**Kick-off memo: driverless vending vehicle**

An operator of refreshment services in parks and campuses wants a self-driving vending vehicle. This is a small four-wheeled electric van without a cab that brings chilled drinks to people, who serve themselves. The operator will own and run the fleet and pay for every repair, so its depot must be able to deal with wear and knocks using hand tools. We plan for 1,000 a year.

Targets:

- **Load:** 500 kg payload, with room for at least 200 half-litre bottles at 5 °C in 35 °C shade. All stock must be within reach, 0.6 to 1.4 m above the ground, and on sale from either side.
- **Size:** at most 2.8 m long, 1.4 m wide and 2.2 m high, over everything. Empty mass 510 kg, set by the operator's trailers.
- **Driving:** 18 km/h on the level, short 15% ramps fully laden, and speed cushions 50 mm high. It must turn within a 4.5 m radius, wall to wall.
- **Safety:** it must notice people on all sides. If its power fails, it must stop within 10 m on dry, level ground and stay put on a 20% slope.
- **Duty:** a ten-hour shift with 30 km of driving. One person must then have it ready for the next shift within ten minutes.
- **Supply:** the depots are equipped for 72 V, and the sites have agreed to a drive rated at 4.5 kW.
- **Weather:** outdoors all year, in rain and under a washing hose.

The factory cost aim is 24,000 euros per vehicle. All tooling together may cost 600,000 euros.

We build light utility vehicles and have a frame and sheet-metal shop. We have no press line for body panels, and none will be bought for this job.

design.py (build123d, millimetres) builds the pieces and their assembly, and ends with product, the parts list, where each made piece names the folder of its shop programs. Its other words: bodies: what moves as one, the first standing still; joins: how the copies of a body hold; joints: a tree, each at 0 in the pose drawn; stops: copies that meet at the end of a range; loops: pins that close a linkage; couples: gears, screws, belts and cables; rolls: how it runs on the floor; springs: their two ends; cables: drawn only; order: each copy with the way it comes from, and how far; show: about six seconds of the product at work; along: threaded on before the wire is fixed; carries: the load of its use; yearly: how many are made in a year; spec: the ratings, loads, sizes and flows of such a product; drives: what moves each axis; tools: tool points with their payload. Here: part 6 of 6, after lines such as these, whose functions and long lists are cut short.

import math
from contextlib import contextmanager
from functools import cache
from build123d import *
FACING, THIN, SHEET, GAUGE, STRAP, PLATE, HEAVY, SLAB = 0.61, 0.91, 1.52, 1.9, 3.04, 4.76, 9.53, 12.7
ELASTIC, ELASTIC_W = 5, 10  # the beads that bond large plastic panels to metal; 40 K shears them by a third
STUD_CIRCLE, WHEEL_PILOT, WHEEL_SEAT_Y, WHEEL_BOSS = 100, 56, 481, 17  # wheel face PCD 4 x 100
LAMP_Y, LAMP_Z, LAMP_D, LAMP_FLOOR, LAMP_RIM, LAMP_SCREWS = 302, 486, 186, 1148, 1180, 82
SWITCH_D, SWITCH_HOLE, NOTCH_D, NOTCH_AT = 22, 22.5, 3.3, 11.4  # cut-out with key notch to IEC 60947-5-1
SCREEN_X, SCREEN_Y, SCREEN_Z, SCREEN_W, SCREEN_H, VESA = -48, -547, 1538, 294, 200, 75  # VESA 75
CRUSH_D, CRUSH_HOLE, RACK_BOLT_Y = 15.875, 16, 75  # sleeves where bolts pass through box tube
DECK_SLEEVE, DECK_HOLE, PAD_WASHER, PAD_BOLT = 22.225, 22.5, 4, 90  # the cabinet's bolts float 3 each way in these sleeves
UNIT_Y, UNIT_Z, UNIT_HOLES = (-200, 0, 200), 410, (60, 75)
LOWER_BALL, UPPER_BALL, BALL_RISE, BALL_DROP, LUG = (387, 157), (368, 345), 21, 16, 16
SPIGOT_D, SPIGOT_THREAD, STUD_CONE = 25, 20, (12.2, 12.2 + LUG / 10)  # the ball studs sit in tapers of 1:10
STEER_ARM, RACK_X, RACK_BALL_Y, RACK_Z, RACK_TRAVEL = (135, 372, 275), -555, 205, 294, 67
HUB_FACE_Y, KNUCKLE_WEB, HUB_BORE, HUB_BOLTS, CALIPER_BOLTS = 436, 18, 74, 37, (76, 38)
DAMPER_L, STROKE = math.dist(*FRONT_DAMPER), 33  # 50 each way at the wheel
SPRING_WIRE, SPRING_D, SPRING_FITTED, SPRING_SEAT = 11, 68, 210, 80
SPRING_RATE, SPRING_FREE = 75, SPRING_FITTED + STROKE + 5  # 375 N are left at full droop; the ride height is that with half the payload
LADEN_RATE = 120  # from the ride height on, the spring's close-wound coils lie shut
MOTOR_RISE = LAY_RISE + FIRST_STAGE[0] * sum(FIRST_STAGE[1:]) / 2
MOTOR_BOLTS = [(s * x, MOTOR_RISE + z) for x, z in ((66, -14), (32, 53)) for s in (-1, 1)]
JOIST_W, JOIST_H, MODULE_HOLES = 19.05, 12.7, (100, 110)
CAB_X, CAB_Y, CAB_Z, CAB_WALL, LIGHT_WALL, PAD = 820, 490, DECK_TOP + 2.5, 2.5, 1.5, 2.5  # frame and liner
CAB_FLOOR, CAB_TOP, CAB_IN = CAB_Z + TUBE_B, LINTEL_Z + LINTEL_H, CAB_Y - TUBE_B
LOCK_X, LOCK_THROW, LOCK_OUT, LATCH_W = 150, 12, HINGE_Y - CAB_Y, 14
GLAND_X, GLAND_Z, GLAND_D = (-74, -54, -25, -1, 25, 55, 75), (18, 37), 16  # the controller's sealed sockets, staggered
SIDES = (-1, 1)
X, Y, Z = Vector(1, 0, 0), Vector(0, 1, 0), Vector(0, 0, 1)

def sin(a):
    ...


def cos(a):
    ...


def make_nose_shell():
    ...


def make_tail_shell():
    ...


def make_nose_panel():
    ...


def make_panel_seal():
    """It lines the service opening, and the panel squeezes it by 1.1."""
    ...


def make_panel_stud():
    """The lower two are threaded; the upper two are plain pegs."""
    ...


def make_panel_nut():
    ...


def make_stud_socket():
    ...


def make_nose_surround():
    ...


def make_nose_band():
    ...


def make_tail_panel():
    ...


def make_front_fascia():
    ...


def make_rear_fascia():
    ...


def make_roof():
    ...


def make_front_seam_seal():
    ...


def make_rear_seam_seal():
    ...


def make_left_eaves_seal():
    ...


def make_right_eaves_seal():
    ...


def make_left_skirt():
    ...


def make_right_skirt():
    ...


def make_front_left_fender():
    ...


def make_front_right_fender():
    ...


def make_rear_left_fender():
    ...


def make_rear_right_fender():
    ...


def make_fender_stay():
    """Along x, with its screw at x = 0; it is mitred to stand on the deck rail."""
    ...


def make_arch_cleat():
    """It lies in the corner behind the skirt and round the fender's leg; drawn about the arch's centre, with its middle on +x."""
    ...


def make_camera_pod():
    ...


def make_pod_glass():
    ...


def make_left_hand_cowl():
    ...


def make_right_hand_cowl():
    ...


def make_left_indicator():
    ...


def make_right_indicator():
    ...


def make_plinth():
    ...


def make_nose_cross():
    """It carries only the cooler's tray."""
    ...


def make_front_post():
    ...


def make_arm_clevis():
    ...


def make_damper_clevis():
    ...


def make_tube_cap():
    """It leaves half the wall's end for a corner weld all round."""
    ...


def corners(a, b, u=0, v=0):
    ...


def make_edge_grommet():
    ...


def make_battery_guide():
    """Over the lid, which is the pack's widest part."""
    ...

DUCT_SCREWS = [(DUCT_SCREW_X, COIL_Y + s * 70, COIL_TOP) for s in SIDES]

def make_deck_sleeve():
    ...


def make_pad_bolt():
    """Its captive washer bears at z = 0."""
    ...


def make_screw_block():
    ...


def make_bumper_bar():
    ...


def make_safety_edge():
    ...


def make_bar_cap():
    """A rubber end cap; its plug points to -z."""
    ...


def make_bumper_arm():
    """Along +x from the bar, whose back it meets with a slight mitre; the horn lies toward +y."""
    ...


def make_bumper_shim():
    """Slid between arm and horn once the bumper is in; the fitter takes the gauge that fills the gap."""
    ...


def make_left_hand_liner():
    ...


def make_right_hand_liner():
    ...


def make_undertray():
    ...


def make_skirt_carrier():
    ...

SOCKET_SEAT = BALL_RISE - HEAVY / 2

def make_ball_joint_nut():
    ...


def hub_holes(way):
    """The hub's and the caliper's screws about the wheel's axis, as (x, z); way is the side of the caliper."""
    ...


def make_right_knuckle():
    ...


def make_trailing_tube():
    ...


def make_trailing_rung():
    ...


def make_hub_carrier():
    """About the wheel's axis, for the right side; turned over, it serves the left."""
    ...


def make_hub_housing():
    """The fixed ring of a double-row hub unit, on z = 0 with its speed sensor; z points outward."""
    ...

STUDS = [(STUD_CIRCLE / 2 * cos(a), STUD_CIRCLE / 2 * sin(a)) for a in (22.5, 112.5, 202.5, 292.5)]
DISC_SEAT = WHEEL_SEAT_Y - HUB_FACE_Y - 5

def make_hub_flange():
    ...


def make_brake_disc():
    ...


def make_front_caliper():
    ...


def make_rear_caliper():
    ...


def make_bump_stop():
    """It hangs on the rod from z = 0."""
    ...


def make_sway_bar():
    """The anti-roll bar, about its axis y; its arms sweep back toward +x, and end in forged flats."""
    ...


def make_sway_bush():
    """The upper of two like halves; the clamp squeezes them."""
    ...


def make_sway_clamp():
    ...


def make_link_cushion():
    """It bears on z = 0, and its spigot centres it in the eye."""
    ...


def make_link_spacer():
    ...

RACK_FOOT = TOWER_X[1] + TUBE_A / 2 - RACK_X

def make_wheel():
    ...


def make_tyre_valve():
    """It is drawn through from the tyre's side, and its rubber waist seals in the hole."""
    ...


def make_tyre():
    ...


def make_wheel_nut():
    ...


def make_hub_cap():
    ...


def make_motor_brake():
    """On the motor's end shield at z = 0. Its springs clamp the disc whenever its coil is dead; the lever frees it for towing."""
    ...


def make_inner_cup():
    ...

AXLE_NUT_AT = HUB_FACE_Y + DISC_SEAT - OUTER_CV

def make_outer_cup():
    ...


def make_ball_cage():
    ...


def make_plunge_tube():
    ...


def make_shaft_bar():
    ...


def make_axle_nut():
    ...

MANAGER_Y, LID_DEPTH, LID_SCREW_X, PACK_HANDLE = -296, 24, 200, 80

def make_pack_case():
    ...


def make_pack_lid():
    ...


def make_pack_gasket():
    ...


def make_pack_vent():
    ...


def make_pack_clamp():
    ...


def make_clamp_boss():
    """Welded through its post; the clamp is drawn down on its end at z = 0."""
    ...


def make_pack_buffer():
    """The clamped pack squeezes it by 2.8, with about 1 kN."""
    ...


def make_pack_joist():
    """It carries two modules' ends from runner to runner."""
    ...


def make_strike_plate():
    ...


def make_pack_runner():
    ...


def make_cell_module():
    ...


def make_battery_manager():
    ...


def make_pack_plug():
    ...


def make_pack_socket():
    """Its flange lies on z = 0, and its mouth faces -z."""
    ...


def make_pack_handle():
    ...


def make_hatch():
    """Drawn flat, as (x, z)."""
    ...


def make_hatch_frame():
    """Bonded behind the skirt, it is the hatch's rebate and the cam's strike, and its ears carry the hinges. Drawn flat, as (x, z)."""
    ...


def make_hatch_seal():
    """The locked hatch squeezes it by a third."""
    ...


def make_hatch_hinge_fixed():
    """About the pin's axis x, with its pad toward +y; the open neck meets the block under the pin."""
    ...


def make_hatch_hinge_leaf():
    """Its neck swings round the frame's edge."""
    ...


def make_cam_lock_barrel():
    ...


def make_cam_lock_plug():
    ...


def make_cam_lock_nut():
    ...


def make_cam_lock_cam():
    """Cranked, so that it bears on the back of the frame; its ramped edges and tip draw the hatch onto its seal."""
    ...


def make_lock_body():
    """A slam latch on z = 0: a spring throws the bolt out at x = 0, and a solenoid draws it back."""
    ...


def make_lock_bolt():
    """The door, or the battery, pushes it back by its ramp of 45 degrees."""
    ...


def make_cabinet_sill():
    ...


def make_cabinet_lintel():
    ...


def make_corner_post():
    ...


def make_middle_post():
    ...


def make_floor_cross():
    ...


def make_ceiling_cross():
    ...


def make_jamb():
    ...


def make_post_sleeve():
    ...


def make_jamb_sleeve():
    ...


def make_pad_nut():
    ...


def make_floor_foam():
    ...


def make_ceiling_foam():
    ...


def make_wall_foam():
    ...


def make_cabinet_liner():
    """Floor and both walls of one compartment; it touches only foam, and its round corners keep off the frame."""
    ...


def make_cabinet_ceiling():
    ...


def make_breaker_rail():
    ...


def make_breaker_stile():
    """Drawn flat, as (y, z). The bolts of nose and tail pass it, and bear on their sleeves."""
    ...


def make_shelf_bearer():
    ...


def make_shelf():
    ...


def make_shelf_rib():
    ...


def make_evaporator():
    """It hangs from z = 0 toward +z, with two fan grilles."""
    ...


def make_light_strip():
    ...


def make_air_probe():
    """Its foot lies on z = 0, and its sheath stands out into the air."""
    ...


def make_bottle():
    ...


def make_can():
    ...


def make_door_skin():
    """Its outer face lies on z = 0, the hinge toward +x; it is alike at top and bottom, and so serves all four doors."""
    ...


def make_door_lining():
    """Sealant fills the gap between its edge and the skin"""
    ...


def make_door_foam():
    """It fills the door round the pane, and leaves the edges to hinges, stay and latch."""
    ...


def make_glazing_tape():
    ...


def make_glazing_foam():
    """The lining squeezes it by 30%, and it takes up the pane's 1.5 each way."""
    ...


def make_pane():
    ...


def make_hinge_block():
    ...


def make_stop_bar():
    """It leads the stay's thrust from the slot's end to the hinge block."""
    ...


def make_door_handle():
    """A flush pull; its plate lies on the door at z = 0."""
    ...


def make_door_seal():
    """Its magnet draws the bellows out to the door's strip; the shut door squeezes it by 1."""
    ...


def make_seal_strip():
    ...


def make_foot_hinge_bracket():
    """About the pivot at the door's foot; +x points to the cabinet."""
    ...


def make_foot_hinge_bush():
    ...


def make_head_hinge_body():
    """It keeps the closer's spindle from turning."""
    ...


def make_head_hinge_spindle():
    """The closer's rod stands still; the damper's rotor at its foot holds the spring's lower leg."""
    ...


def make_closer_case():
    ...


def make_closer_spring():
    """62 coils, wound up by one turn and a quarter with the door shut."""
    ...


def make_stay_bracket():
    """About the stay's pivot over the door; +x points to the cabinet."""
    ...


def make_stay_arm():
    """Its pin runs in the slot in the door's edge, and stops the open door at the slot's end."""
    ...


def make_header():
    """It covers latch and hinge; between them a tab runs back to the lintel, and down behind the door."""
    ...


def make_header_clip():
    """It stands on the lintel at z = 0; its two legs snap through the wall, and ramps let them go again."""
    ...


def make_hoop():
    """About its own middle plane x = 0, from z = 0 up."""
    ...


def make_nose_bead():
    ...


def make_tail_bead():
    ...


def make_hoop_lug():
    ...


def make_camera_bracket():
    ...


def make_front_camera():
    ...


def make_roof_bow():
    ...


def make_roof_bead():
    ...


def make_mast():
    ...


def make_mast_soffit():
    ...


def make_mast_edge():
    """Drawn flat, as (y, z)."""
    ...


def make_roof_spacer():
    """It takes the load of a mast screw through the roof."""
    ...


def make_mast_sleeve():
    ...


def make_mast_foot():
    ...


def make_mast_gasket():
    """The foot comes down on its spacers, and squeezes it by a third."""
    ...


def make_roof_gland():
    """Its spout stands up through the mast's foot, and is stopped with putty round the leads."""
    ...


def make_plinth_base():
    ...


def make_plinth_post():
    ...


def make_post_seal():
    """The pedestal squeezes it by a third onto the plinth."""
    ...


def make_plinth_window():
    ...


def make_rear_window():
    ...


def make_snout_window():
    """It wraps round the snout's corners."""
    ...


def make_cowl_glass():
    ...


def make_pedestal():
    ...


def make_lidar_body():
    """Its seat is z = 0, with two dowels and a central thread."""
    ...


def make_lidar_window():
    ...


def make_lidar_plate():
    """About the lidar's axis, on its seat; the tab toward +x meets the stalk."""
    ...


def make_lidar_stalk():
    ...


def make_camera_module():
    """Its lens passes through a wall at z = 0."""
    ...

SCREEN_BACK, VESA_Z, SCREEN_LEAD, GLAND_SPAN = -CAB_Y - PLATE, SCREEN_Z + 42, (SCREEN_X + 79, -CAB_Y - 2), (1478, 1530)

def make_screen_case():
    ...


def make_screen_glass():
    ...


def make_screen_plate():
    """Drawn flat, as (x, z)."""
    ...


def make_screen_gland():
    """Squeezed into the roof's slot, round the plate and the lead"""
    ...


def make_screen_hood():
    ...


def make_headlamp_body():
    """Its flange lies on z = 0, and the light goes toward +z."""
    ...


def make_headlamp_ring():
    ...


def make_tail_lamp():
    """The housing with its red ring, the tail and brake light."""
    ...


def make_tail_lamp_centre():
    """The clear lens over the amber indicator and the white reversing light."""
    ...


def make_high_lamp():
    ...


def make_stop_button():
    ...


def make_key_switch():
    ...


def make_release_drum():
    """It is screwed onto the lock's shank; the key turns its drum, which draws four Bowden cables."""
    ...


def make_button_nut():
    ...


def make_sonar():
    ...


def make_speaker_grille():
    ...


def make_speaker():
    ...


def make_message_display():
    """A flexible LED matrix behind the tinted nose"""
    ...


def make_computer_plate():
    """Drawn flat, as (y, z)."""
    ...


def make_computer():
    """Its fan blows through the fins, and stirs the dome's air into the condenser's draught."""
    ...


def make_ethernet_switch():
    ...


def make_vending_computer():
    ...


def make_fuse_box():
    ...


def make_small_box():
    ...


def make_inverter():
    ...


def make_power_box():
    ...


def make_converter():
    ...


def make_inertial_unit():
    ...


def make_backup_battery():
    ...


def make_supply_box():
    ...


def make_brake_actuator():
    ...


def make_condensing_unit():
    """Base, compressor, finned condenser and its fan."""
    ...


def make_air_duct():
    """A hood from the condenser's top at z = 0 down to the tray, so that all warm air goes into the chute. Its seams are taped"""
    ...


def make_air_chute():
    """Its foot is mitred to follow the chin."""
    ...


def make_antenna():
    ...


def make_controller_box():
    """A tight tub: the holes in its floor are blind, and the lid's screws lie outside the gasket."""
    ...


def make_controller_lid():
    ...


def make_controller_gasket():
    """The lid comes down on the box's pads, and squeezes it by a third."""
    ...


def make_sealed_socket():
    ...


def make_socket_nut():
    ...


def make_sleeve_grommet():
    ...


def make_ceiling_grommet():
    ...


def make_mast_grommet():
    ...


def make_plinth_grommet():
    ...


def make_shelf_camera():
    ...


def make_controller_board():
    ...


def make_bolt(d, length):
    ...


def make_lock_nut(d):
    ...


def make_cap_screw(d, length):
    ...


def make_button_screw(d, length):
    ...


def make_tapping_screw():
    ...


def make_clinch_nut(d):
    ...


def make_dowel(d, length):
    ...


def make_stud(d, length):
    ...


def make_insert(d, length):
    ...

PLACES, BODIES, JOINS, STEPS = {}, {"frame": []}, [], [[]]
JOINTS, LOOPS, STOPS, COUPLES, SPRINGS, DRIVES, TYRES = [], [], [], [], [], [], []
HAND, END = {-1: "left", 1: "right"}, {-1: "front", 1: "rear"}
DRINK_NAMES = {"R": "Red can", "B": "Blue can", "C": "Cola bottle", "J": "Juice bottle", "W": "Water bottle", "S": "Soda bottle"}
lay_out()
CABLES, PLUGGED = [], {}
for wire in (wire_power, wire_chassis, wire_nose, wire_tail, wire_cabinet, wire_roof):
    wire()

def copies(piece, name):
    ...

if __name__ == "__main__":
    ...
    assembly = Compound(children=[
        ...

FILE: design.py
        *copies(make_hub_housing(), "Hub housing"),  # Hub housing
        *copies(make_hub_flange(), "Hub flange"),  # Hub flange
        *copies(make_brake_disc(), "Brake disc"),  # Brake disc
        *copies(make_front_caliper(), "Front caliper"),  # Front caliper
        *copies(make_cap_screw(10, 30), "Cap screw M10x30"),  # Cap screw M10x30
        *copies(make_trailing_tube(), "Trailing tube"),  # Trailing tube
        *copies(make_trailing_rung(), "Trailing rung"),  # Trailing rung
        *copies(make_hub_carrier(), "Hub carrier"),  # Hub carrier
        *copies(make_inner_cup(), "Inner cup"),  # Inner cup
        *copies(make_ball_cage(), "Ball cage"),  # Ball cage
        *copies(make_plunge_tube(), "Plunge tube"),  # Plunge tube
        *copies(make_shaft_bar(), "Shaft bar"),  # Shaft bar
        *copies(make_outer_cup(), "Outer cup"),  # Outer cup
        *copies(make_rear_caliper(), "Rear caliper"),  # Rear caliper
        *copies(make_cap_screw(10, 25), "Cap screw M10x25"),  # Cap screw M10x25
        *copies(make_axle_nut(), "Axle nut"),  # Axle nut
        PLACES["Right knuckle"][0] * make_right_knuckle(),  # Right knuckle-1
        *copies(make_edge_grommet(), "Edge grommet"),  # Edge grommet
        PLACES["Controller box"][0] * make_controller_box(),  # Controller box-1
        PLACES["Controller board"][0] * make_controller_board(),  # Controller board-1
        *copies(make_cap_screw(3, 6), "Cap screw M3x6"),  # Cap screw M3x6
        PLACES["Controller lid"][0] * make_controller_lid(),  # Controller lid-1
        *copies(make_tapping_screw(), "Tapping screw"),  # Tapping screw
        *copies(make_button_screw(5, 10), "Button screw M5x10"),  # Button screw M5x10
        PLACES["Converter 24 V"][0] * make_converter(),  # Converter 24 V-1
        PLACES["Converter 12 V"][0] * make_converter(),  # Converter 12 V-1
        PLACES["Inertial unit"][0] * make_inertial_unit(),  # Inertial unit-1
        PLACES["Power box"][0] * make_power_box(),  # Power box-1
        PLACES["Inverter"][0] * make_inverter(),  # Inverter-1
        PLACES["Backup battery"][0] * make_backup_battery(),  # Backup battery-1
        PLACES["Brake actuator"][0] * make_brake_actuator(),  # Brake actuator-1
        PLACES["Condensing unit"][0] * make_condensing_unit(),  # Condensing unit-1
        PLACES["Air duct"][0] * make_air_duct(),  # Air duct-1
        PLACES["Pack socket"][0] * make_pack_socket(),  # Pack socket-1
        *copies(make_cabinet_sill(), "Cabinet sill"),  # Cabinet sill
        *copies(make_floor_cross(), "Floor cross"),  # Floor cross
        *copies(make_corner_post(), "Corner post"),  # Corner post
        *copies(make_middle_post(), "Middle post"),  # Middle post
        *copies(make_cabinet_lintel(), "Cabinet lintel"),  # Cabinet lintel
        *copies(make_ceiling_cross(), "Ceiling cross"),  # Ceiling cross
        *copies(make_post_sleeve(), "Post sleeve"),  # Post sleeve
        *copies(make_sleeve_grommet(), "Sleeve grommet"),  # Sleeve grommet
        *copies(make_pad_nut(), "Pad nut"),  # Pad nut
        *copies(make_wall_foam(), "Wall foam"),  # Wall foam
        *copies(make_floor_foam(), "Floor foam"),  # Floor foam
        *copies(make_cabinet_liner(), "Cabinet liner"),  # Cabinet liner
        *copies(make_cabinet_ceiling(), "Cabinet ceiling"),  # Cabinet ceiling
        *copies(make_ceiling_grommet(), "Ceiling grommet"),  # Ceiling grommet
        *copies(make_ceiling_foam(), "Ceiling foam"),  # Ceiling foam
        *copies(make_evaporator(), "Evaporator"),  # Evaporator
        *copies(make_light_strip(), "Light strip"),  # Light strip
        *copies(make_shelf_camera(), "Shelf camera"),  # Shelf camera
        *copies(make_shelf_bearer(), "Shelf bearer"),  # Shelf bearer
        *copies(make_shelf(), "Shelf"),  # Shelf
        *copies(make_antenna(), "Antenna"),  # Antenna
        *copies(make_jamb(), "Jamb"),  # Jamb
        *copies(make_jamb_sleeve(), "Jamb sleeve"),  # Jamb sleeve
        *copies(make_roof_bow(), "Roof bow"),  # Roof bow
        *copies(make_clinch_nut(8), "Clinch nut M8"),  # Clinch nut M8
        PLACES["Computer plate"][0] * make_computer_plate(),  # Computer plate-1
        PLACES["Computer"][0] * make_computer(),  # Computer-1
        PLACES["Mobile router"][0] * make_small_box(),  # Mobile router-1
        PLACES["Audio amplifier"][0] * make_small_box(),  # Audio amplifier-1
        *copies(make_lock_body(), "Lock body"),  # Lock body
        *copies(make_lock_bolt(), "Lock bolt"),  # Lock bolt
        *copies(make_button_screw(5, 16), "Button screw M5x16"),  # Button screw M5x16
        *copies(make_left_hand_liner(), "Left hand liner"),  # Left hand liner
        *copies(make_right_hand_liner(), "Right hand liner"),  # Right hand liner
        PLACES["Nose shell"][0] * make_nose_shell(),  # Nose shell-1
        *copies(make_speaker(), "Speaker"),  # Speaker
        *copies(make_speaker_grille(), "Speaker grille"),  # Speaker grille
        *copies(make_hoop(), "Hoop"),  # Hoop
        *copies(make_hoop_lug(), "Hoop lug"),  # Hoop lug
        PLACES["Camera bracket"][0] * make_camera_bracket(),  # Camera bracket-1
        PLACES["Front camera"][0] * make_front_camera(),  # Front camera-1
        PLACES["Front fascia"][0] * make_front_fascia(),  # Front fascia-1
        PLACES["Nose band"][0] * make_nose_band(),  # Nose band-1
        PLACES["Nose surround"][0] * make_nose_surround(),  # Nose surround-1
        PLACES["Nose panel"][0] * make_nose_panel(),  # Nose panel-1
        PLACES["Message display"][0] * make_message_display(),  # Message display-1
        PLACES["Camera pod"][0] * make_camera_pod(),  # Camera pod-1
        PLACES["Pod glass"][0] * make_pod_glass(),  # Pod glass-1
        *copies(make_sonar(), "Sonar"),  # Sonar
        PLACES["Left indicator"][0] * make_left_indicator(),  # Left indicator-1
        *copies(make_headlamp_body(), "Headlamp body"),  # Headlamp body
        *copies(make_headlamp_ring(), "Headlamp ring"),  # Headlamp ring
        PLACES["Right indicator"][0] * make_right_indicator(),  # Right indicator-1
        *copies(make_bolt(8, 50), "Bolt M8x50"),  # Bolt M8x50
        *copies(make_lidar_stalk(), "Lidar stalk"),  # Lidar stalk
        *copies(make_lidar_plate(), "Lidar plate"),  # Lidar plate
        *copies(make_cap_screw(8, 80), "Cap screw M8x80"),  # Cap screw M8x80
        *copies(make_lidar_body(), "Lidar body"),  # Lidar body
        *copies(make_lidar_window(), "Lidar window"),  # Lidar window
        *copies(make_button_screw(8, 16), "Button screw M8x16"),  # Button screw M8x16
        PLACES["Tail shell"][0] * make_tail_shell(),  # Tail shell-1
        PLACES["Rear fascia"][0] * make_rear_fascia(),  # Rear fascia-1
        PLACES["Tail panel"][0] * make_tail_panel(),  # Tail panel-1
        PLACES["High lamp"][0] * make_high_lamp(),  # High lamp-1
        *copies(make_stop_button(), "Stop button"),  # Stop button
        *copies(make_button_nut(), "Button nut"),  # Button nut
        *copies(make_tail_lamp(), "Tail lamp"),  # Tail lamp
        *copies(make_bolt(8, 100), "Bolt M8x100"),  # Bolt M8x100
        *copies(make_can(), "Red can"),  # Red can
        *copies(make_bottle(), "Cola bottle"),  # Cola bottle
        *copies(make_bottle(), "Juice bottle"),  # Juice bottle
        *copies(make_can(), "Blue can"),  # Blue can
        *copies(make_bottle(), "Water bottle"),  # Water bottle
        *copies(make_bottle(), "Soda bottle"),  # Soda bottle
        *copies(make_bumper_bar(), "Bumper bar"),  # Bumper bar
        *copies(make_bumper_arm(), "Bumper arm"),  # Bumper arm
        *copies(make_safety_edge(), "Safety edge"),  # Safety edge
        *copies(make_bar_cap(), "Bar cap"),  # Bar cap
        *copies(make_bolt(10, 90), "Bolt M10x90"),  # Bolt M10x90
        *copies(make_lock_nut(10), "Lock nut M10"),  # Lock nut M10
        *copies(make_door_seal(), "Door seal"),  # Door seal
        *copies(make_foot_hinge_bracket(), "Foot hinge bracket"),  # Foot hinge bracket
        *copies(make_foot_hinge_bush(), "Foot hinge bush"),  # Foot hinge bush
        *copies(make_door_skin(), "Door skin"),  # Door skin
        *copies(make_hinge_block(), "Hinge block"),  # Hinge block
        *copies(make_stop_bar(), "Stop bar"),  # Stop bar
        *copies(make_door_handle(), "Door handle"),  # Door handle
        *copies(make_glazing_tape(), "Glazing tape"),  # Glazing tape
        *copies(make_pane(), "Pane"),  # Pane
        *copies(make_door_lining(), "Door lining"),  # Door lining
        *copies(make_head_hinge_body(), "Head hinge body"),  # Head hinge body
        *copies(make_head_hinge_spindle(), "Head hinge spindle"),  # Head hinge spindle
        *copies(make_stay_bracket(), "Stay bracket"),  # Stay bracket
        *copies(make_stay_arm(), "Stay arm"),  # Stay arm
        PLACES["Roof"][0] * make_roof(),  # Roof-1
        *copies(make_left_hand_cowl(), "Left hand cowl"),  # Left hand cowl
        *copies(make_camera_module(), "Camera module"),  # Camera module
        *copies(make_cowl_glass(), "Cowl glass"),  # Cowl glass
        *copies(make_right_hand_cowl(), "Right hand cowl"),  # Right hand cowl
        PLACES["Mast"][0] * make_mast(),  # Mast-1
        *copies(make_mast_foot(), "Mast foot"),  # Mast foot
        PLACES["Mast sleeve"][0] * make_mast_sleeve(),  # Mast sleeve-1
        PLACES["Plinth base"][0] * make_plinth_base(),  # Plinth base-1
        PLACES["Mast grommet"][0] * make_mast_grommet(),  # Mast grommet-1
        PLACES["Plinth post"][0] * make_plinth_post(),  # Plinth post-1
        PLACES["Plinth"][0] * make_plinth(),  # Plinth-1
        PLACES["Plinth grommet"][0] * make_plinth_grommet(),  # Plinth grommet-1
        *copies(make_snout_window(), "Snout window"),  # Snout window
        *copies(make_plinth_window(), "Plinth window"),  # Plinth window
        PLACES["Pedestal"][0] * make_pedestal(),  # Pedestal-1
        *copies(make_button_screw(8, 25), "Button screw M8x25"),  # Button screw M8x25
        PLACES["Screen case"][0] * make_screen_case(),  # Screen case-1
        PLACES["Screen glass"][0] * make_screen_glass(),  # Screen glass-1
        PLACES["Screen plate"][0] * make_screen_plate(),  # Screen plate-1
        *copies(make_cap_screw(4, 12), "Cap screw M4x12"),  # Cap screw M4x12
        PLACES["Screen hood"][0] * make_screen_hood(),  # Screen hood-1
        *copies(make_header(), "Header"),  # Header
        *copies(make_header_clip(), "Header clip"),  # Header clip
        PLACES["Left skirt"][0] * make_left_skirt(),  # Left skirt-1
        PLACES["Front left fender"][0] * make_front_left_fender(),  # Front left fender-1
        PLACES["Rear left fender"][0] * make_rear_left_fender(),  # Rear left fender-1
        *copies(make_screw_block(), "Screw block"),  # Screw block
        *copies(make_skirt_carrier(), "Skirt carrier"),  # Skirt carrier
        PLACES["Right skirt"][0] * make_right_skirt(),  # Right skirt-1
        PLACES["Front right fender"][0] * make_front_right_fender(),  # Front right fender-1
        PLACES["Rear right fender"][0] * make_rear_right_fender(),  # Rear right fender-1
        *copies(make_hatch_hinge_fixed(), "Hatch hinge fixed"),  # Hatch hinge fixed
        *copies(make_hatch_hinge_leaf(), "Hatch hinge leaf"),  # Hatch hinge leaf
        PLACES["Pack case"][0] * make_pack_case(),  # Pack case-1
        *copies(make_pack_runner(), "Pack runner"),  # Pack runner
        PLACES["Pack plug"][0] * make_pack_plug(),  # Pack plug-1
        PLACES["Pack handle"][0] * make_pack_handle(),  # Pack handle-1
        *copies(make_strike_plate(), "Strike plate"),  # Strike plate
        *copies(make_pack_joist(), "Pack joist"),  # Pack joist
        *copies(make_cell_module(), "Cell module"),  # Cell module
        PLACES["Battery manager"][0] * make_battery_manager(),  # Battery manager-1
        *copies(make_button_screw(5, 25), "Button screw M5x25"),  # Button screw M5x25
        PLACES["Pack lid"][0] * make_pack_lid(),  # Pack lid-1
        PLACES["Hatch"][0] * make_hatch(),  # Hatch-1
        PLACES["Cam lock barrel"][0] * make_cam_lock_barrel(),  # Cam lock barrel-1
        PLACES["Cam lock plug"][0] * make_cam_lock_plug(),  # Cam lock plug-1
        PLACES["Cam lock nut"][0] * make_cam_lock_nut(),  # Cam lock nut-1
        PLACES["Cam lock cam"][0] * make_cam_lock_cam(),  # Cam lock cam-1
        PLACES["Undertray"][0] * make_undertray(),  # Undertray-1
        *copies(make_wheel(), "Wheel"),  # Wheel
        *copies(make_tyre(), "Tyre"),  # Tyre
        *copies(make_wheel_nut(), "Wheel nut"),  # Wheel nut
        *copies(make_hub_cap(), "Hub cap"),  # Hub cap
        *copies(make_tyre_valve(), "Tyre valve"),  # Tyre valve
        *copies(make_bump_stop(), "Bump stop"),  # Bump stop
        *copies(make_ball_joint_nut(), "Ball joint nut"),  # Ball joint nut
        *copies(make_dowel(6, 24), "Dowel 6x24"),  # Dowel 6x24
        *copies(make_deck_sleeve(), "Deck sleeve"),  # Deck sleeve
        *copies(make_fender_stay(), "Fender stay"),  # Fender stay
        *copies(make_arch_cleat(), "Arch cleat"),  # Arch cleat
        *copies(make_mast_edge(), "Mast edge"),  # Mast edge
        *copies(make_mast_soffit(), "Mast soffit"),  # Mast soffit
        *copies(make_post_seal(), "Post seal"),  # Post seal
        *copies(make_dowel(4, 12), "Dowel 4x12"),  # Dowel 4x12
        *copies(make_roof_spacer(), "Roof spacer"),  # Roof spacer

        *copies(make_dowel(3, 10), "Dowel 3x10"),  # Dowel 3x10
        *copies(make_breaker_rail(), "Breaker rail"),  # Breaker rail
        *copies(make_breaker_stile(), "Breaker stile"),  # Breaker stile
        *copies(make_shelf_rib(), "Shelf rib"),  # Shelf rib
        *copies(make_door_foam(), "Door foam"),  # Door foam
        *copies(make_glazing_foam(), "Glazing foam"),  # Glazing foam
        *copies(make_seal_strip(), "Seal strip"),  # Seal strip
        *copies(make_closer_case(), "Closer case"),  # Closer case
        *copies(make_closer_spring(), "Closer spring"),  # Closer spring
        *copies(make_front_seam_seal(), "Front seam seal"),  # Front seam seal
        *copies(make_rear_seam_seal(), "Rear seam seal"),  # Rear seam seal
        *copies(make_screen_gland(), "Screen gland"),  # Screen gland
        *copies(make_stud(10, 50), "Stud M10x50"),  # Stud M10x50
        *copies(make_button_screw(8, 10), "Button screw M8x10"),  # Button screw M8x10
        *copies(make_pack_gasket(), "Pack gasket"),  # Pack gasket
        *copies(make_pack_vent(), "Pack vent"),  # Pack vent
        *copies(make_pack_buffer(), "Pack buffer"),  # Pack buffer
        *copies(make_pack_clamp(), "Pack clamp"),  # Pack clamp
        *copies(make_clamp_boss(), "Clamp boss"),  # Clamp boss
        *copies(make_ethernet_switch(), "Ethernet switch"),  # Ethernet switch
        *copies(make_vending_computer(), "Vending computer"),  # Vending computer
        *copies(make_fuse_box(), "Fuse box"),  # Fuse box
        *copies(make_sonar(), "Black sonar"),  # Black sonar
        *copies(make_key_switch(), "Key switch"),  # Key switch
        *copies(make_controller_gasket(), "Controller gasket"),  # Controller gasket
        *copies(make_sealed_socket(), "Sealed socket"),  # Sealed socket
        *copies(make_socket_nut(), "Socket nut"),  # Socket nut
        *copies(make_insert(5, 6), "Insert M5x6"),  # Insert M5x6
        *copies(make_insert(3, 4), "Insert M3x4"),  # Insert M3x4
        *copies(make_air_chute(), "Air chute"),  # Air chute
        *copies(make_panel_seal(), "Panel seal"),  # Panel seal
        *copies(make_panel_stud(), "Panel stud"),  # Panel stud
        *copies(make_panel_nut(), "Panel nut"),  # Panel nut
        *copies(make_stud_socket(), "Stud socket"),  # Stud socket
        *copies(make_panel_stud(), "Panel peg"),  # Panel peg
        *copies(make_pad_bolt(), "Pad bolt"),  # Pad bolt
        *copies(make_arm_clevis(), "Arm clevis"),  # Arm clevis
        *copies(make_damper_clevis(), "Damper clevis"),  # Damper clevis
        *copies(make_tube_cap(), "Tube cap"),  # Tube cap
        *copies(make_bumper_shim(), "Bumper shim"),  # Bumper shim
        *copies(make_sway_bar(), "Sway bar"),  # Sway bar
        *copies(make_sway_bush(), "Sway bush"),  # Sway bush
        *copies(make_sway_clamp(), "Sway clamp"),  # Sway clamp
        *copies(make_link_cushion(), "Link cushion"),  # Link cushion
        *copies(make_link_spacer(), "Link spacer"),  # Link spacer
        *copies(make_bolt(10, 100), "Bolt M10x100"),  # Bolt M10x100
        *copies(make_bolt(10, 140), "Bolt M10x140"),  # Bolt M10x140
        *copies(make_front_post(), "Front post"),  # Front post
        *copies(make_motor_brake(), "Motor brake"),  # Motor brake
        *copies(make_supply_box(), "Supply box"),  # Supply box
        *copies(make_small_box(), "Thermostat"),  # Thermostat
        *copies(make_air_probe(), "Air probe"),  # Air probe
        *copies(make_battery_guide(), "Battery guide"),  # Battery guide
        *copies(make_hatch_frame(), "Hatch frame"),  # Hatch frame
        *copies(make_hatch_seal(), "Hatch seal"),  # Hatch seal
        *copies(make_key_switch(), "Release lock"),  # Release lock
        *copies(make_release_drum(), "Release drum"),  # Release drum
        *copies(make_tail_lamp_centre(), "Tail lamp centre"),  # Tail lamp centre
        *copies(make_nose_bead(), "Nose bead"),  # Nose bead
        *copies(make_tail_bead(), "Tail bead"),  # Tail bead
        *copies(make_roof_bead(), "Roof bead"),  # Roof bead
        *copies(make_mast_gasket(), "Mast gasket"),  # Mast gasket
        *copies(make_roof_gland(), "Roof gland"),  # Roof gland
        *copies(make_left_eaves_seal(), "Left eaves seal"),  # Left eaves seal
        *copies(make_right_eaves_seal(), "Right eaves seal"),  # Right eaves seal
        *copies(make_nose_cross(), "Nose cross"),  # Nose cross
        *copies(make_button_screw(5, 12), "Button screw M5x12"),  # Button screw M5x12
        *copies(make_rear_window(), "Rear window"),  # Rear window
    ])

# ---------------------------------------------------------------- product

WHITE, BLACK, COAL, SILVER = "#f4f4f4 paint", "black paint", "#1c1c1e plastic", "aluminium"
MADE = {
    ("mild steel S235", BLACK): "Low rail, Deck rail, Deck cross, Tie tube, Rack cross, Bay cross, Tower post, Tower beam, Bay post, Lock post, Front horn, Rear horn, Clevis, Bulkhead, "
                                "Battery rail, Battery guide, Plug plate, Horn tray, Cooler tray, Lidar bracket, Bumper bar, Bumper arm, Nose cross, Lidar plate, Lidar stalk, Screen plate, "
                                "Long crush tube, Short crush tube, Deck sleeve, Fender stay, Clamp boss, Tube cap, Front post, Sway clamp",
    ("mild steel S235", "zinc steel"): "Bumper shim",
    ("alloy steel 42CrMo4", BLACK): "Sway bar",
    ("structural steel S355", BLACK): "Lower wishbone, Upper wishbone, Sleeve, Trailing tube, Trailing rung, Hub carrier, Pack clamp, Arm clevis, Damper clevis",
    ("cast steel", "dark grey paint"): "Left knuckle, Right knuckle",
    ("case-hardening steel 16MnCr5", "steel"): "Motor pinion, Lay wheel, Layshaft, Final wheel",
    ("aluminium A356", SILVER): "Wheel, Gear case, Gear cover",
    ("aluminium 6063-T6", SILVER): "Cabinet sill, Cabinet lintel, Corner post, Middle post, Floor cross, Ceiling cross, Hinge block, Stop bar, Post sleeve, Pack joist, Hoop",
    ("aluminium 6063-T6", "dark grey paint"): "Jamb, Jamb sleeve",
    ("aluminium 6063-T6", "#8c8e90 paint"): "Shelf bearer",
    ("aluminium 6063-T6", BLACK): "Air chute",
    ("aluminium 6063-T6", WHITE): "Mast sleeve, Plinth post, Shelf rib",
    ("aluminium 6061-T6", SILVER): "Pedestal",
    ("aluminium 5052-H32", SILVER): "Pack case, Pack lid, Roof bow, Skirt carrier, Computer plate, Controller lid, Air duct, Strike plate, Hoop lug, Camera bracket",
    ("aluminium 5052-H32", "#8c8e90 paint"): "Cabinet liner, Cabinet ceiling",
    ("aluminium 5052-H32", WHITE): "Door skin, Header, Shelf, Hatch, Mast, Mast foot, Mast soffit, Mast edge, Plinth base, Speaker grille",
    ("aluminium 5052-H32", "#56585a paint"): "Screen hood",
    ("ABS", WHITE): "Nose shell, Nose surround, Tail shell, Rear fascia, Roof, Left skirt, Right skirt, Plinth, Front left fender, Front right fender, Rear left fender, Rear right fender",
    ("ASA", "#28282a plastic"): "Nose band, Front fascia",
    ("ASA", "#b4b6b8 plastic"): "Left hand cowl, Right hand cowl, Camera pod",
    ("PC", "#0a0a0c plastic"): "Nose panel, Tail panel",
    ("acrylic", COAL): "Pod glass, Cowl glass, Plinth window, Snout window, Rear window",
    ("HDPE", COAL): "Left hand liner, Right hand liner, Undertray",
    ("ABS", "#8c8e90 plastic"): "Breaker rail, Breaker stile",
    ("ABS", "#f4f4f4 plastic"): "Door lining",
    ("PC-ABS V0", COAL): "Controller box",
    ("ABS", COAL): "Screw block, Arch cleat, Hatch frame",
    ("foam", "#e6dcb4 plastic"): "Floor foam, Wall foam, Ceiling foam, Door foam",
    ("FR4", "green"): "Controller board",
}
STANDARD = {"Bolt": "ISO4017", "Cap screw": "ISO4762", "Button screw": "ISO7380", "Lock nut": "ISO7040", "Dowel": "ISO2338", "Insert": "INSERT", "Stud": "ROD"}
COARSE = {4: 0.7, 5: 0.8, 8: 1.25, 10: 1.5, 12: 1.75}


def threads(d, starts, way, length, male=False, pitch=None):
    return [{"male": male, "d": d, "pitch": pitch or COARSE[d], "from": Vector(p), "to": Vector(p) + way * length} for p in starts]


def bought(name, finish, grams, *thread_lists, material="steel", **more):
    listed = {"threads": sum(thread_lists, [])} if thread_lists else {}
    return {"bought": name, "finish": finish, "material": material, "grams": grams, **listed, **more}


def box(name, finish, grams, screws):
    return bought(name, finish, grams, threads(5, screws, Z, 11), material="aluminium")


RACK = "steering actuator: servo motor 12 V 350 W with rack, worm 18:1, absolute angle sensor, with tie rods on 40 degree inner joints"
MOTOR = "permanent-magnet motor 72 V 4.5 kW, 20 N m, 60 N m peak, 2200 rpm, with resolver and sealed spring-applied brake 60 N m (coil 72 V 50 W, hand release)"
DIFFERENTIAL = "bevel differential gearbox 600 N m"
HALF_SHAFT = "plunging half shaft with two booted constant-velocity joints"
COIL_OVER = f"coil-over damper {DAMPER_L:.0f} x {2 * STROKE} stroke with bump stop, two-rate spring {SPRING_RATE} N/mm and then {LADEN_RATE}, {SPRING_FREE} free, {SPRING_FITTED} fitted"
BALL_JOINT = "bolt-in suspension ball joint, 22 ball, taper 1:10, M12"
HUB = "sealed double-row hub bearing unit 4 x 100 with 7 / 14 mA speed sensor"
LOCK = "sealed sprung slam latch IP65, 2.5 N, with solenoid release 12 V 10 W, release lever for hand or Bowden cable, and closed sensor with a 2 A contact"
HATCH_HINGE = "concealed gooseneck torque hinge 60 with bonding pads, 2 N m, 105 degree stop"
CLOSER = "pivot door closer 22 x 270 with torsion spring and damper, 4.5 N m shut and 5.5 N m at 100 degrees"
SONAR = "ultrasonic parking sensor 12 V with its own LIN address"
LIDAR = "16-line lidar 12 V 12 W"
HEADLAMP = "7 inch LED headlamp 12 V 20 W with ring light"
REAR_LAMP = "round LED combination lamp 95, 12 V: tail 3 W, brake 3 W, amber indicator 3 W, reversing light 3 W"
SCREEN = "12 inch outdoor touchscreen 12 V 15 W, VESA 75"
ADHESIVE = f"bead of elastic polyurethane adhesive {ELASTIC_W} x {ELASTIC}"
STUD_THREAD = threads(12, [(0, 0, -BALL_DROP - LUG + 2)], -Z, 18, True)
BOUGHT = {
    "Tapping screw": {"bought": "TAPPING 4.8x13"},
    "Lay bearing inner": bought("cylindrical roller bearing NJ 204 E, 20 x 47 x 14", "steel", 35),
    "Lay bearing outer": bought("cylindrical roller bearing NJ 204 E, 20 x 47 x 14", "steel", 75),
    "Diff bearing inner": bought("deep-groove ball bearing 6008, 40 x 68 x 15", "steel", 70),
    "Diff bearing outer": bought("deep-groove ball bearing 6008, 40 x 68 x 15", "steel", 120),
    "Clinch nut M8": bought("self-clinching nut M8", "zinc steel", 4, threads(8, [(0, 0, -0.9)], Z, 6.4)),
    "Rivet nut": bought("flush rivet nut M5", "zinc steel", 1.6, threads(5, [(0, 0, 0)], Z, 11)),
    "Pad nut": bought("large-flange rivet nut M10", "zinc steel", 12, threads(10, [(0, 0, -PAD)], Z, 16 + PAD)),
    "Key": bought("parallel key DIN 6885 A 8 x 7 x 16", "steel", 6),
    "Support ring": bought("support washer DIN 988 20 x 28 x 2", "steel", 5),
    "Shaft seal": bought("radial shaft seal 30 x 56 x 7", "black rubber", 15, material="rubber NBR"),
    "Drain plug": bought("magnetic drain plug M12", "zinc steel", 25, threads(12, [(0, 0, 0)], -Z, 18, True)),
    "Breather": bought("gearbox breather and filler plug M12", "brass", 25, threads(12, [(0, 0, 0)], -Z, 18, True), material="brass"),
    "Differential cage": bought(DIFFERENTIAL, "blackened steel", 2900),
    "Side gear": bought(DIFFERENTIAL, "steel", 280),
    "Spider gear": bought(DIFFERENTIAL, "steel", 55),
    "Motor stator": bought(MOTOR, SILVER, 14000, threads(8, [(x, y - MOTOR_RISE) for x, y in MOTOR_BOLTS], Z, 21), material="aluminium"),
    "Motor rotor": bought(MOTOR, "steel", 6000),
    "Motor brake": bought(MOTOR, BLACK, 5300),
    "Inner cup": bought(HALF_SHAFT, "steel", 700),
    "Outer cup": bought(HALF_SHAFT, "steel", 750),
    "Ball cage": bought(HALF_SHAFT, "steel", 90),
    "Plunge tube": bought(HALF_SHAFT, "blackened steel", 650),
    "Shaft bar": bought(HALF_SHAFT, "blackened steel", 700),
    "Axle nut": bought("flanged axle nut M20 x 1.5", "zinc steel", 60, threads(20, [(0, 0, 0)], Z, 18, pitch=1.5)),
    "Bush": bought("rubber-metal pivot bush 12 x 25 x 51", "blackened steel", 85),
    "Ball socket": bought(BALL_JOINT, "blackened steel", 200, threads(SPIGOT_THREAD, [(0, 0, SOCKET_SEAT + HEAVY - 2)], Z, 16, True, 1.5)),
    "Ball stud": bought(BALL_JOINT, "steel", 80, STUD_THREAD),
    "Damper tube": bought(COIL_OVER, BLACK, 900),
    "Damper rod": bought(COIL_OVER, "chrome", 500),
    "Coil spring": bought(COIL_OVER, "dark grey paint", 1400, material="spring steel"),
    "Rack housing": bought(RACK, SILVER, 5500, threads(10, [(RACK_FOOT, s * RACK_BOLT_Y, 0) for s in SIDES], X, 18), material="aluminium"),
    "Rack bar": bought(RACK, "steel", 1400),
    "Tie rod": bought(RACK, "blackened steel", 330),
    "Tie rod stud": bought(RACK, "steel", 80, STUD_THREAD),
    "Hub housing": bought(HUB, "steel", 950, threads(10, corners(HUB_BOLTS, HUB_BOLTS), Z, 13)),
    "Hub flange": bought(HUB, "steel", 1300, threads(12, [(*p, DISC_SEAT) for p in STUDS], Z, 20 + WHEEL_BOSS, True, 1.5)),
    "Brake disc": bought("brake disc 200 x 10, 4 x 100", "#505254 paint", 1900, material="cast iron"),
    "Front caliper": bought("hydraulic brake caliper, 34 piston", "#8c1c16 paint", 1100, threads(10, hub_holes(1)[4:], Z, 14)),
    "Rear caliper": bought("hydraulic brake caliper with geared parking motor 12 V 15 A and self-locking spindle, 10 kN", "#8c1c16 paint", 1900, threads(10, hub_holes(1)[4:], Z, 14)),
    "Tyre": bought("tubeless tyre 155/50 R13, 2.5 bar", "black rubber", 5400, material="rubber NR"),
    "Wheel nut": bought("closed flanged wheel nut M12 x 1.5", "chrome", 28, threads(12, [(0, 0, 0)], Z, 17, pitch=1.5)),
    "Hub cap": bought("clip-in wheel centre cap 56 with steel spring ring", "chrome", 18, material="ABS"),
    "Safety edge": bought("pressure-sensitive safety edge 48 x 20, two normally closed contact chains 1 A", "black rubber", 600, material="rubber EPDM"),
    "Bar cap": bought("end cap for the safety edge and its tube", "black rubber", 80, material="rubber EPDM"),
    "Edge grommet": bought("oblong rubber grommet 130 x 26", "black rubber", 8, material="rubber EPDM"),
    "Ceiling grommet": bought("rubber grommet 25 x 21 for thin sheet", "black rubber", 1.5, material="rubber EPDM"),
    "Mast grommet": bought("rubber grommet 25 x 21 for 5.5 plate", "black rubber", 2, material="rubber EPDM"),
    "Plinth grommet": bought("rubber grommet 10 x 6", "black rubber", 0.6, material="rubber EPDM"),
    "Header clip": bought("releasable snap-in panel clip 8 x 34 on an adhesive foot", COAL, 3, material="PA6"),
    "Pack runner": bought("self-adhesive slide strip 30 x 2, oil-filled", COAL, 48, material="PA6"),
    "Sleeve grommet": bought("rubber sleeve grommet 10 x 38", "black rubber", 2, material="rubber EPDM"),
    "Cell module": box("lithium cell module 18 V 180 Ah with thermistors, in an aluminium housing with tapped feet", "#2a5caa plastic", 21000, corners(*MODULE_HOLES)),
    "Battery manager": box("battery management and protection unit 72 V with 200 A fuse and cut-off", COAL, 2200, [(s * 120, 0) for s in SIDES]),
    "Pack plug": bought("floating battery plug 200 A with signal pins", "orange plastic", 300, threads(5, corners(48, 20), Z, 10), material="PBT-GF30 V0"),
    "Pack socket": bought("floating battery socket 200 A with signal pins", "orange plastic", 380, threads(5, corners(58, 26), Z, 9), material="PBT-GF30 V0"),
    "Pack handle": box("bow handle 160", BLACK, 160, [(s * PACK_HANDLE, 0) for s in SIDES]),
    "Power box": box("distribution box 72 V with service disconnect and insulation monitor; 200 A fuse, precharge and contactor for the inverter; "
                     "key relay and fuses of 25 A and 15 A for the converters", COAL, 2700, corners(*UNIT_HOLES)),
    "Inverter": box("traction inverter 72 V 250 A peak, CAN", SILVER, 3400, corners(*UNIT_HOLES)),
    "Converter 12 V": box("DC converter 72 to 12 V 1 kW with two fused outputs", SILVER, 2200, corners(*UNIT_HOLES)),
    "Converter 24 V": box("DC converter 72 to 24 V 500 W", SILVER, 1700, corners(*UNIT_HOLES)),
    "Inertial unit": box("inertial and satellite navigation unit 12 V 6 W", "#2a5caa paint", 900, corners(*UNIT_HOLES)),
    "Backup battery": box("sealed lead-acid backup battery 12 V 12 Ah in its holder, with slow 100 A fuse", COAL, 3900, corners(35, 70)),
    "Supply box": box("sealed dual-supply distribution box 12 V 100 A: an ideal diode from each source, battery relay and charger, fuses of 40, 40, 15 and 20 A", COAL, 900, corners(35, 70)),
    "Brake actuator": box("electro-hydraulic brake actuator 12 V 300 W, two circuits, 10 MPa, with stop input and two 20 A bridges for the parking motors", SILVER, 3800, corners(35, 70)),
    "Condensing unit": bought("condensing unit R290, 24 V 350 W, with thermostat input", BLACK, 9000, threads(5, corners(40, 180), Z, 11), threads(5, DUCT_SCREWS, -Z, 11), material="aluminium"),
    "Evaporator": bought("ceiling evaporator with two fans 24 V 8 W", SILVER, 2000, material="aluminium"),
    "Computer": box("driving computer 12 V 120 W with fan, CAN and nine camera inputs", COAL, 4200, corners(100, 80)),
    "Ethernet switch": box("vehicle Ethernet switch 12 V 6 W, seven ports, three with 15 W for a lidar", COAL, 600, corners(45, 25)),
    "Mobile router": box("mobile router 12 V 8 W with remote stop receiver", COAL, 400, corners(45, 25)),
    "Audio amplifier": box("audio amplifier 12 V 2 x 15 W", COAL, 300, corners(45, 25)),
    "Vending computer": box("vending computer 12 V 15 W with fused outputs for locks, lights and displays", COAL, 800, corners(45, 25)),
    "Antenna": bought("satellite positioning antenna on a bonded foot", "white plastic", 350, material="ASA"),
    "Lidar body": bought(LIDAR, SILVER, 790, threads(8, [(0, 0, 0)], Z, 16), material="aluminium"),
    "Lidar window": bought(LIDAR, "#1458c8 plastic", 80, material="PC"),
    "Front camera": box("stereo camera 12 V 5 W", COAL, 420, [(0, s * 25) for s in SIDES]),
    "Camera module": bought("wide-angle camera module 12 V 1.5 W", COAL, 30, material="PC-ABS"),
    "Shelf camera": bought("dome camera 12 V 1.5 W", COAL, 30, material="PC-ABS"),
    "Sonar": bought(SONAR, "#c8c8ca plastic", 20, material="ABS"),
    "Black sonar": bought(SONAR + ", black", COAL, 20, material="ABS"),
    "Screen case": bought(SCREEN, COAL, 1500, threads(4, [(x, SCREEN_BACK, z) for x, z in corners(VESA / 2, VESA / 2, SCREEN_X, VESA_Z)], -Y, 9), material="aluminium"),
    "Screen glass": bought(SCREEN, "#d8ccc8 plastic", 280, material="glass"),
    "Message display": bought("flexible LED matrix 570 x 290, 12 V 30 W", COAL, 500, material="PC"),
    "Headlamp body": bought(HEADLAMP, "chrome", 850, threads(5, [(LAMP_SCREWS * cos(a), LAMP_SCREWS * sin(a)) for a in (0, 120, 240)], Z, 11), material="aluminium"),
    "Headlamp ring": bought(HEADLAMP, "white plastic", 60, material="PC"),
    "Left indicator": bought("flexible amber LED strip lamp 12 V 4 W, left", "#ffd000 plastic", 50, material="acrylic"),
    "Right indicator": bought("flexible amber LED strip lamp 12 V 4 W, right", "#ffd000 plastic", 50, material="acrylic"),
    "Tail lamp": bought(REAR_LAMP, "#c81420 plastic", 110, material="acrylic"),
    "Tail lamp centre": bought(REAR_LAMP, "#e8e8ea plastic", 30, material="acrylic"),
    "High lamp": bought("LED high brake lamp 12 V 2 W", "#c81420 plastic", 60, material="acrylic"),
    "Light strip": bought("LED light bar 600, 12 V 6 W", "white plastic", 90, material="PC"),
    "Speaker": bought("weatherproof loudspeaker 100, 4 ohm 15 W", COAL, 260, material="ABS"),
    "Stop button": bought("emergency stop button 22, two normally closed contacts", "#d01818 plastic", 60, threads(22, [(0, 0, 0)], -Z, 44, True, 1.5), material="PA6"),
    "Button nut": bought("ring nut M22 x 1.5", COAL, 4, threads(22, [(0, 0, 0)], Z, 6, pitch=1.5), material="PA6"),
    "Lock body": bought(LOCK, "zinc steel", 170),
    "Lock bolt": bought(LOCK, "steel", 50),
    "Pane": bought("toughened low-emissivity double glazing 4-9-4 with argon, 644 x 534", "clear", 7000, material="glass"),
    "Glazing tape": bought("double-sided glazing tape 15 x 1.5", "black rubber", 30, material="rubber EPDM"),
    "Door handle": bought("flush pull handle 157 x 52", "#dcdcde plastic", 60, material="ABS"),
    "Door seal": bought("magnetic bellows gasket 10 x 10 for refrigerator doors, joined to a frame", "black rubber", 320, material="TPE"),
    "Foot hinge bracket": bought("bottom pivot hinge", "stainless steel", 52),
    "Foot hinge bush": bought("bottom pivot hinge", "brass", 4, material="brass"),
    "Head hinge body": bought("top pivot bracket with a two-flat socket 8 x 6", "stainless steel", 190),
    "Head hinge spindle": bought(CLOSER, "stainless steel", 130),
    "Closer case": bought(CLOSER, SILVER, 185, material="aluminium"),
    "Closer spring": bought(CLOSER, "steel", 210, material="spring steel"),
    "Stay bracket": bought("sliding door stay 170", "stainless steel", 160),
    "Stay arm": bought("sliding door stay 170", "stainless steel", 50),
    "Hatch hinge fixed": bought(HATCH_HINGE, "stainless steel", 52),
    "Hatch hinge leaf": bought(HATCH_HINGE, "stainless steel", 57),
    "Cam lock barrel": bought("cam lock 19, 16 across flats, with key detent", "chrome", 18, threads(19, [(0, 0, 0)], -Z, 8, True, 1)),
    "Cam lock nut": bought("thin nut M19 x 1", "zinc steel", 5, threads(19, [(0, 0, 0)], Z, 4, pitch=1)),
    "Cam lock plug": bought("cam lock 19, 16 across flats, with key detent", "chrome", 12),
    "Cam lock cam": bought("cam 31 for the cam lock", "zinc steel", 12),
    "Tyre valve": bought("snap-in tubeless tyre valve TR413 with core and cap", "black rubber", 7, material="rubber EPDM"),
    "Bump stop": bought(COIL_OVER, "black rubber", 30, material="rubber NR"),
    "Ball joint nut": bought("flanged all-metal lock nut M20 x 1.5, low", "zinc steel", 38, threads(SPIGOT_THREAD, [(0, 0, 0)], Z, 12, pitch=1.5)),
    "Post seal": bought("EPDM sponge washer 45 x 64 x 1.5", "black rubber", 0.5, material="foam"),
    "Roof spacer": bought("spacer 8.4 x 18 x 10", "stainless steel", 15.7),
    "Glazing foam": bought("self-adhesive EPDM sponge strip 12 x 5.5", "black rubber", 20, material="foam"),
    "Seal strip": bought("self-adhesive steel counter strip 10 x 0.5 for magnetic gaskets, white", WHITE, 110),
    "Front seam seal": bought("white EPDM T-profile 17 x 4, cut to the front seam", "#f4f4f4 plastic", 30, material="rubber EPDM"),
    "Rear seam seal": bought("white EPDM T-profile 17 x 4, cut to the rear seam", "#f4f4f4 plastic", 30, material="rubber EPDM"),
    "Screen gland": bought("closed-cell EPDM sponge block 158 x 32 x 52, slit", "black rubber", 30, material="foam"),
    "Pack gasket": bought("self-adhesive EPDM sponge strip 10 x 6", "black rubber", 25, material="foam"),
    "Pack vent": bought("self-adhesive membrane vent 30, IP67", COAL, 3, material="PA6"),
    "Pack buffer": bought("rubber buffer 30 x 18, M8, 70 Shore A", "black rubber", 25, threads(8, [(0, 0, 0)], Z, 8), material="rubber NR"),
    "Fuse box": box("blade fuse box 12 V with two separate bars: 15, 5 and 2 A; 15 and 5 A", COAL, 300, corners(45, 25)),
    "Key switch": bought("sealed key switch 22, on and off, two poles, 110 V DC 1 A", "chrome", 80, threads(22, [(0, 0, 0)], -Z, 44, True, 1.5), material="PA6"),
    "Controller gasket": bought("self-adhesive EPDM sponge strip 6 x 3", "black rubber", 3, material="foam"),
    "Sealed socket": bought("keyed circular panel socket M16, IP67, with O-ring and a Micro-Fit pigtail", "zinc steel", 20, threads(GLAND_D, [(0, 0, 0)], -Z, 10, True, 1.5), material="brass"),
    "Socket nut": bought("thin nut M16 x 1.5", "zinc steel", 3.5, threads(GLAND_D, [(0, 0, 0)], Z, 4, pitch=1.5), material="brass"),
    "Panel seal": bought("self-adhesive EPDM sponge strip 6 x 4", "black rubber", 10, material="foam"),
    "Panel stud": bought("bonding stud M5 x 12 on a foot of 20", "stainless steel", 6, threads(5, [(0, 0, 2)], Z, 12, True)),
    "Panel nut": bought("knurled nut M5 with a flange of 40", COAL, 7, threads(5, [(0, 0, 0)], Z, 10), material="PA6-GF30"),
    "Stud socket": bought("push-on rubber socket 40 for a stud of 5", "black rubber", 8, material="rubber EPDM"),
    "Panel peg": bought("bonding peg 5 x 12 on a foot of 20", "stainless steel", 6),
    "Pad bolt": bought(f"hexagon bolt M10 x {PAD_BOLT}, 8.8, with a captive washer 30 x {PAD_WASHER}", "zinc steel", 84, threads(10, [(0, 0, PAD_WASHER - PAD_BOLT)], Z, 40, True)),
    "Sway bush": bought("half of a two-piece anti-roll bar bush 20.6 x 36 x 38", "black rubber", 21, material="rubber NR"),
    "Link cushion": bought("end link cushion 10 x 28 x 16, 90 Shore A, with bonded cup washer", "black rubber", 18, material="rubber NR"),
    "Link spacer": bought("end link spacer tube 10.5 x 16 x 41", "zinc steel", 37),
    "Thermostat": box("electronic refrigeration thermostat 24 V 2 W, 2 to 10 C, with two probe inputs, timed off-cycle defrost and RS-485", COAL, 200, corners(45, 25)),
    "Air probe": bought("sealed NTC temperature probe 10 k on an adhesive foot", "white plastic", 10, material="ABS"),
    "Hatch seal": bought("self-adhesive EPDM sponge strip 5 x 1.8", "black rubber", 3, material="foam"),
    "Release lock": bought("sealed lock cylinder 22 with spring return and a drive blade", "chrome", 90, threads(SWITCH_D, [(0, 0, 0)], -Z, 44, True, 1.5), material="brass"),
    "Release drum": bought("rotary Bowden cable actuator for a lock cylinder, four cables, 15 stroke", COAL, 90, threads(SWITCH_D, [(0, 0, -32)], -Z, 12, pitch=1.5), material="PA6-GF30"),
    "Roof bead": bought(ADHESIVE, "black rubber", 36, material="rubber"),
    "Nose bead": bought(ADHESIVE + ", round the nose", "black rubber", 160, material="rubber"),
    "Tail bead": bought(ADHESIVE + ", round the tail", "black rubber", 160, material="rubber"),
    "Mast gasket": bought("self-adhesive closed-cell EPDM sponge pad 200 x 140 x 3", "#f4f4f4 plastic", 12, material="foam"),
    "Roof gland": bought("rubber spout grommet 20 x 16", "black rubber", 2, material="rubber EPDM"),
    "Left eaves seal": bought("white EPDM drip profile 12 x 9, cut to the left eaves", "#f4f4f4 plastic", 60, material="rubber EPDM"),
    "Right eaves seal": bought("white EPDM drip profile 12 x 9, cut to the right eaves", "#f4f4f4 plastic", 60, material="rubber EPDM"),
    **{name: bought(f"{name.lower()}, filled", colour + " plastic", 600, material="aluminium" if "can" in name else "PET", prop=True)
       for name, colour in zip(DRINK_NAMES.values(), ("#c8343c", "#2450a8", "#7c3038", "#ead9a0", "#c8d4c4", "#2c908c"))},
}
BOUGHT["Outer cup"]["threads"] = threads(20, [(0, 0, 1 - AXLE_NUT_AT)], -Z, 21, True, 1.5)

PIECES = {name: {"folder": name.lower().replace(" ", "_"), "material": material, "finish": finish} for (material, finish), names in MADE.items() for name in names.split(", ")}
PIECES |= {name: {"bought": f"{STANDARD[name.rpartition(' ')[0]]} {name.split()[-1]}"} for name in PLACES if name.rpartition(" ")[0] in STANDARD} | BOUGHT
for name in PIECES:
    if name.endswith("fender"):
        PIECES[name]["inside"] = COAL


def steer(side):
    """Full lock or straight on; the leaning kingpins press the wishbones up a little, the inner one more."""
    return {"steering": side * RACK_TRAVEL, **{f"{HAND[s]} lower wishbone": 0.7 * abs(side) - 0.15 * side * s for s in SIDES}}


def drive(degrees):
    """Straight on: the half shafts turn the wheels as far as the differential."""
    return {"differential": degrees, "rear left wheel": degrees}


product = {
    "name": "Self-driving vending vehicle",
    "yearly": 1000,
    "pieces": PIECES,
    "bodies": BODIES,
    "joins": JOINS,
    "joints": JOINTS,
    "loops": LOOPS,
    "stops": STOPS,
    "couples": COUPLES,
    "springs": SPRINGS,
    "drives": DRIVES,
    "tools": [{"on": "Floor cross-2", "at": [0, 0, CAB_FLOOR], "payload_kg": 500}],
    "rolls": {"along": [-1, 0, 0], "wheels": TYRES, "driven_by": "rear left wheel"},
    # Apart from the batteries' and the motor's single cores, each cable holds all the cores of its unit, the return too
    # 72 V, 200 A, 35 mm2 throughout: four modules in series, manager, plug and socket, power box; its precharge and contactor feed the inverter alone (orange)
    # 72 V ahead of the contactor, through the relay that the key switch closes: 12 V converter (19 A, fuse 25 A, 2 x 4 mm2) and 24 V converter (9 A, fuse 15 A, 2 x 2.5 mm2)
    # The key's second pole closes the backup battery's relay. So the key starts the vehicle and switches all of it off, and a stop leaves board, computers, lamps, steering, brakes and cooler alive
    # The manager reads each module's cells and thermistors, and reports through the plug's signal pins (blue); the plug's first pin bonds the case to the frame (green)
    # 12 V, 83 A, fused at the converter: supply box 80 A, 16 mm2 (red, black); vending bar of the fuse box 20 A, 2 x 2.5 mm2
    # Supply box: the converter and the backup battery (fuse 100 A), which it charges, each feed it through a diode, so either alone carries all that drives, steers, brakes and lights the vehicle
    # Each of its branches has a fuse of its own: steering 30 A (fuse 40 A), brake actuator 25 A (40 A), controller board 10 A (15 A), driving bar of the fuse box 16 A (20 A)
    # Driving bar, 16 A: computer with its cameras (fuse 15 A), Ethernet switch with the three lidars (5 A), router (2 A), each on a red lead of its own
    # Vending bar, 14 A: vending computer with latches, shelf cameras, lights and both displays (15 A), amplifier (5 A); every device has its own socket
    # Without power, the release lock in the tail draws all four door latches by Bowden cables (grey)
    # The brake actuator's bridges drive the two parking motors, 15 A for a second
    # 24 V, 21 A: condensing unit, which feeds the evaporators' fans and the thermostat (red); its pipes are copper, and a hose drains each evaporator through the floor
    # The thermostat reads a probe in each compartment, cycles the compressor on the colder one, and takes its setting from the vending computer (blue)
    # Motor: three phases and the resolver's lead from the inverter. Inverter, power box, steering, brake actuator, inertial unit and computer share the board's CAN bus (blue)
    # The board switches head, tail, brake and reversing lamps, the indicators of each side, battery latch and contactor, each through a high-side switch and a fuse of its own
    # It reads the 7 / 14 mA wheel sensors, polls the twelve sonars on LIN, and drops the contactor if steering, brake actuator or computer falls silent; two brake hoses go to each axle (black)
    # Stop loop (yellow): the board's copper chains both buttons and both safety edges in series, in two channels. A feeds the contactor's coil, 0.3 A; B holds off the brake
    # actuator's stop input through its CAN lead. An open loop cuts the drive, brakes, and then parks; the board keeps the contactor off until the operator resets it
    # The coil's lead shares a cable with the battery latch's solenoid, and passes that latch's closed contact on its way to the power box (yellow): with the pack unlatched the contactor stays open
    "cables": CABLES,
    "order": STEPS[0],
    "carries": [{"on": [f"Shelf-{k + 1}" for k in range(8)], "newtons": 4900}],
    "spec": {"size": [2500, None, 1960], "grams": 510000, "volts": 72, "watts": 4500},
    "show": [
        {"light": True, "move": drive(200), "seconds": 1.4},
        *[{"move": steer(side), "seconds": 0.6} for side in (1, 0, -1, 0)],
        {"move": {"front left lock": LOCK_THROW, "rear left lock": LOCK_THROW}, "seconds": 0.3},
        {"move": {"front left door": 90, "rear left door": 90}, "seconds": 1.2},
        {"move": {"front left door": 0, "rear left door": 0}, "seconds": 1.2},
        {"move": {"front left lock": 0, "rear left lock": 0}, "seconds": 0.3},
    ],
}
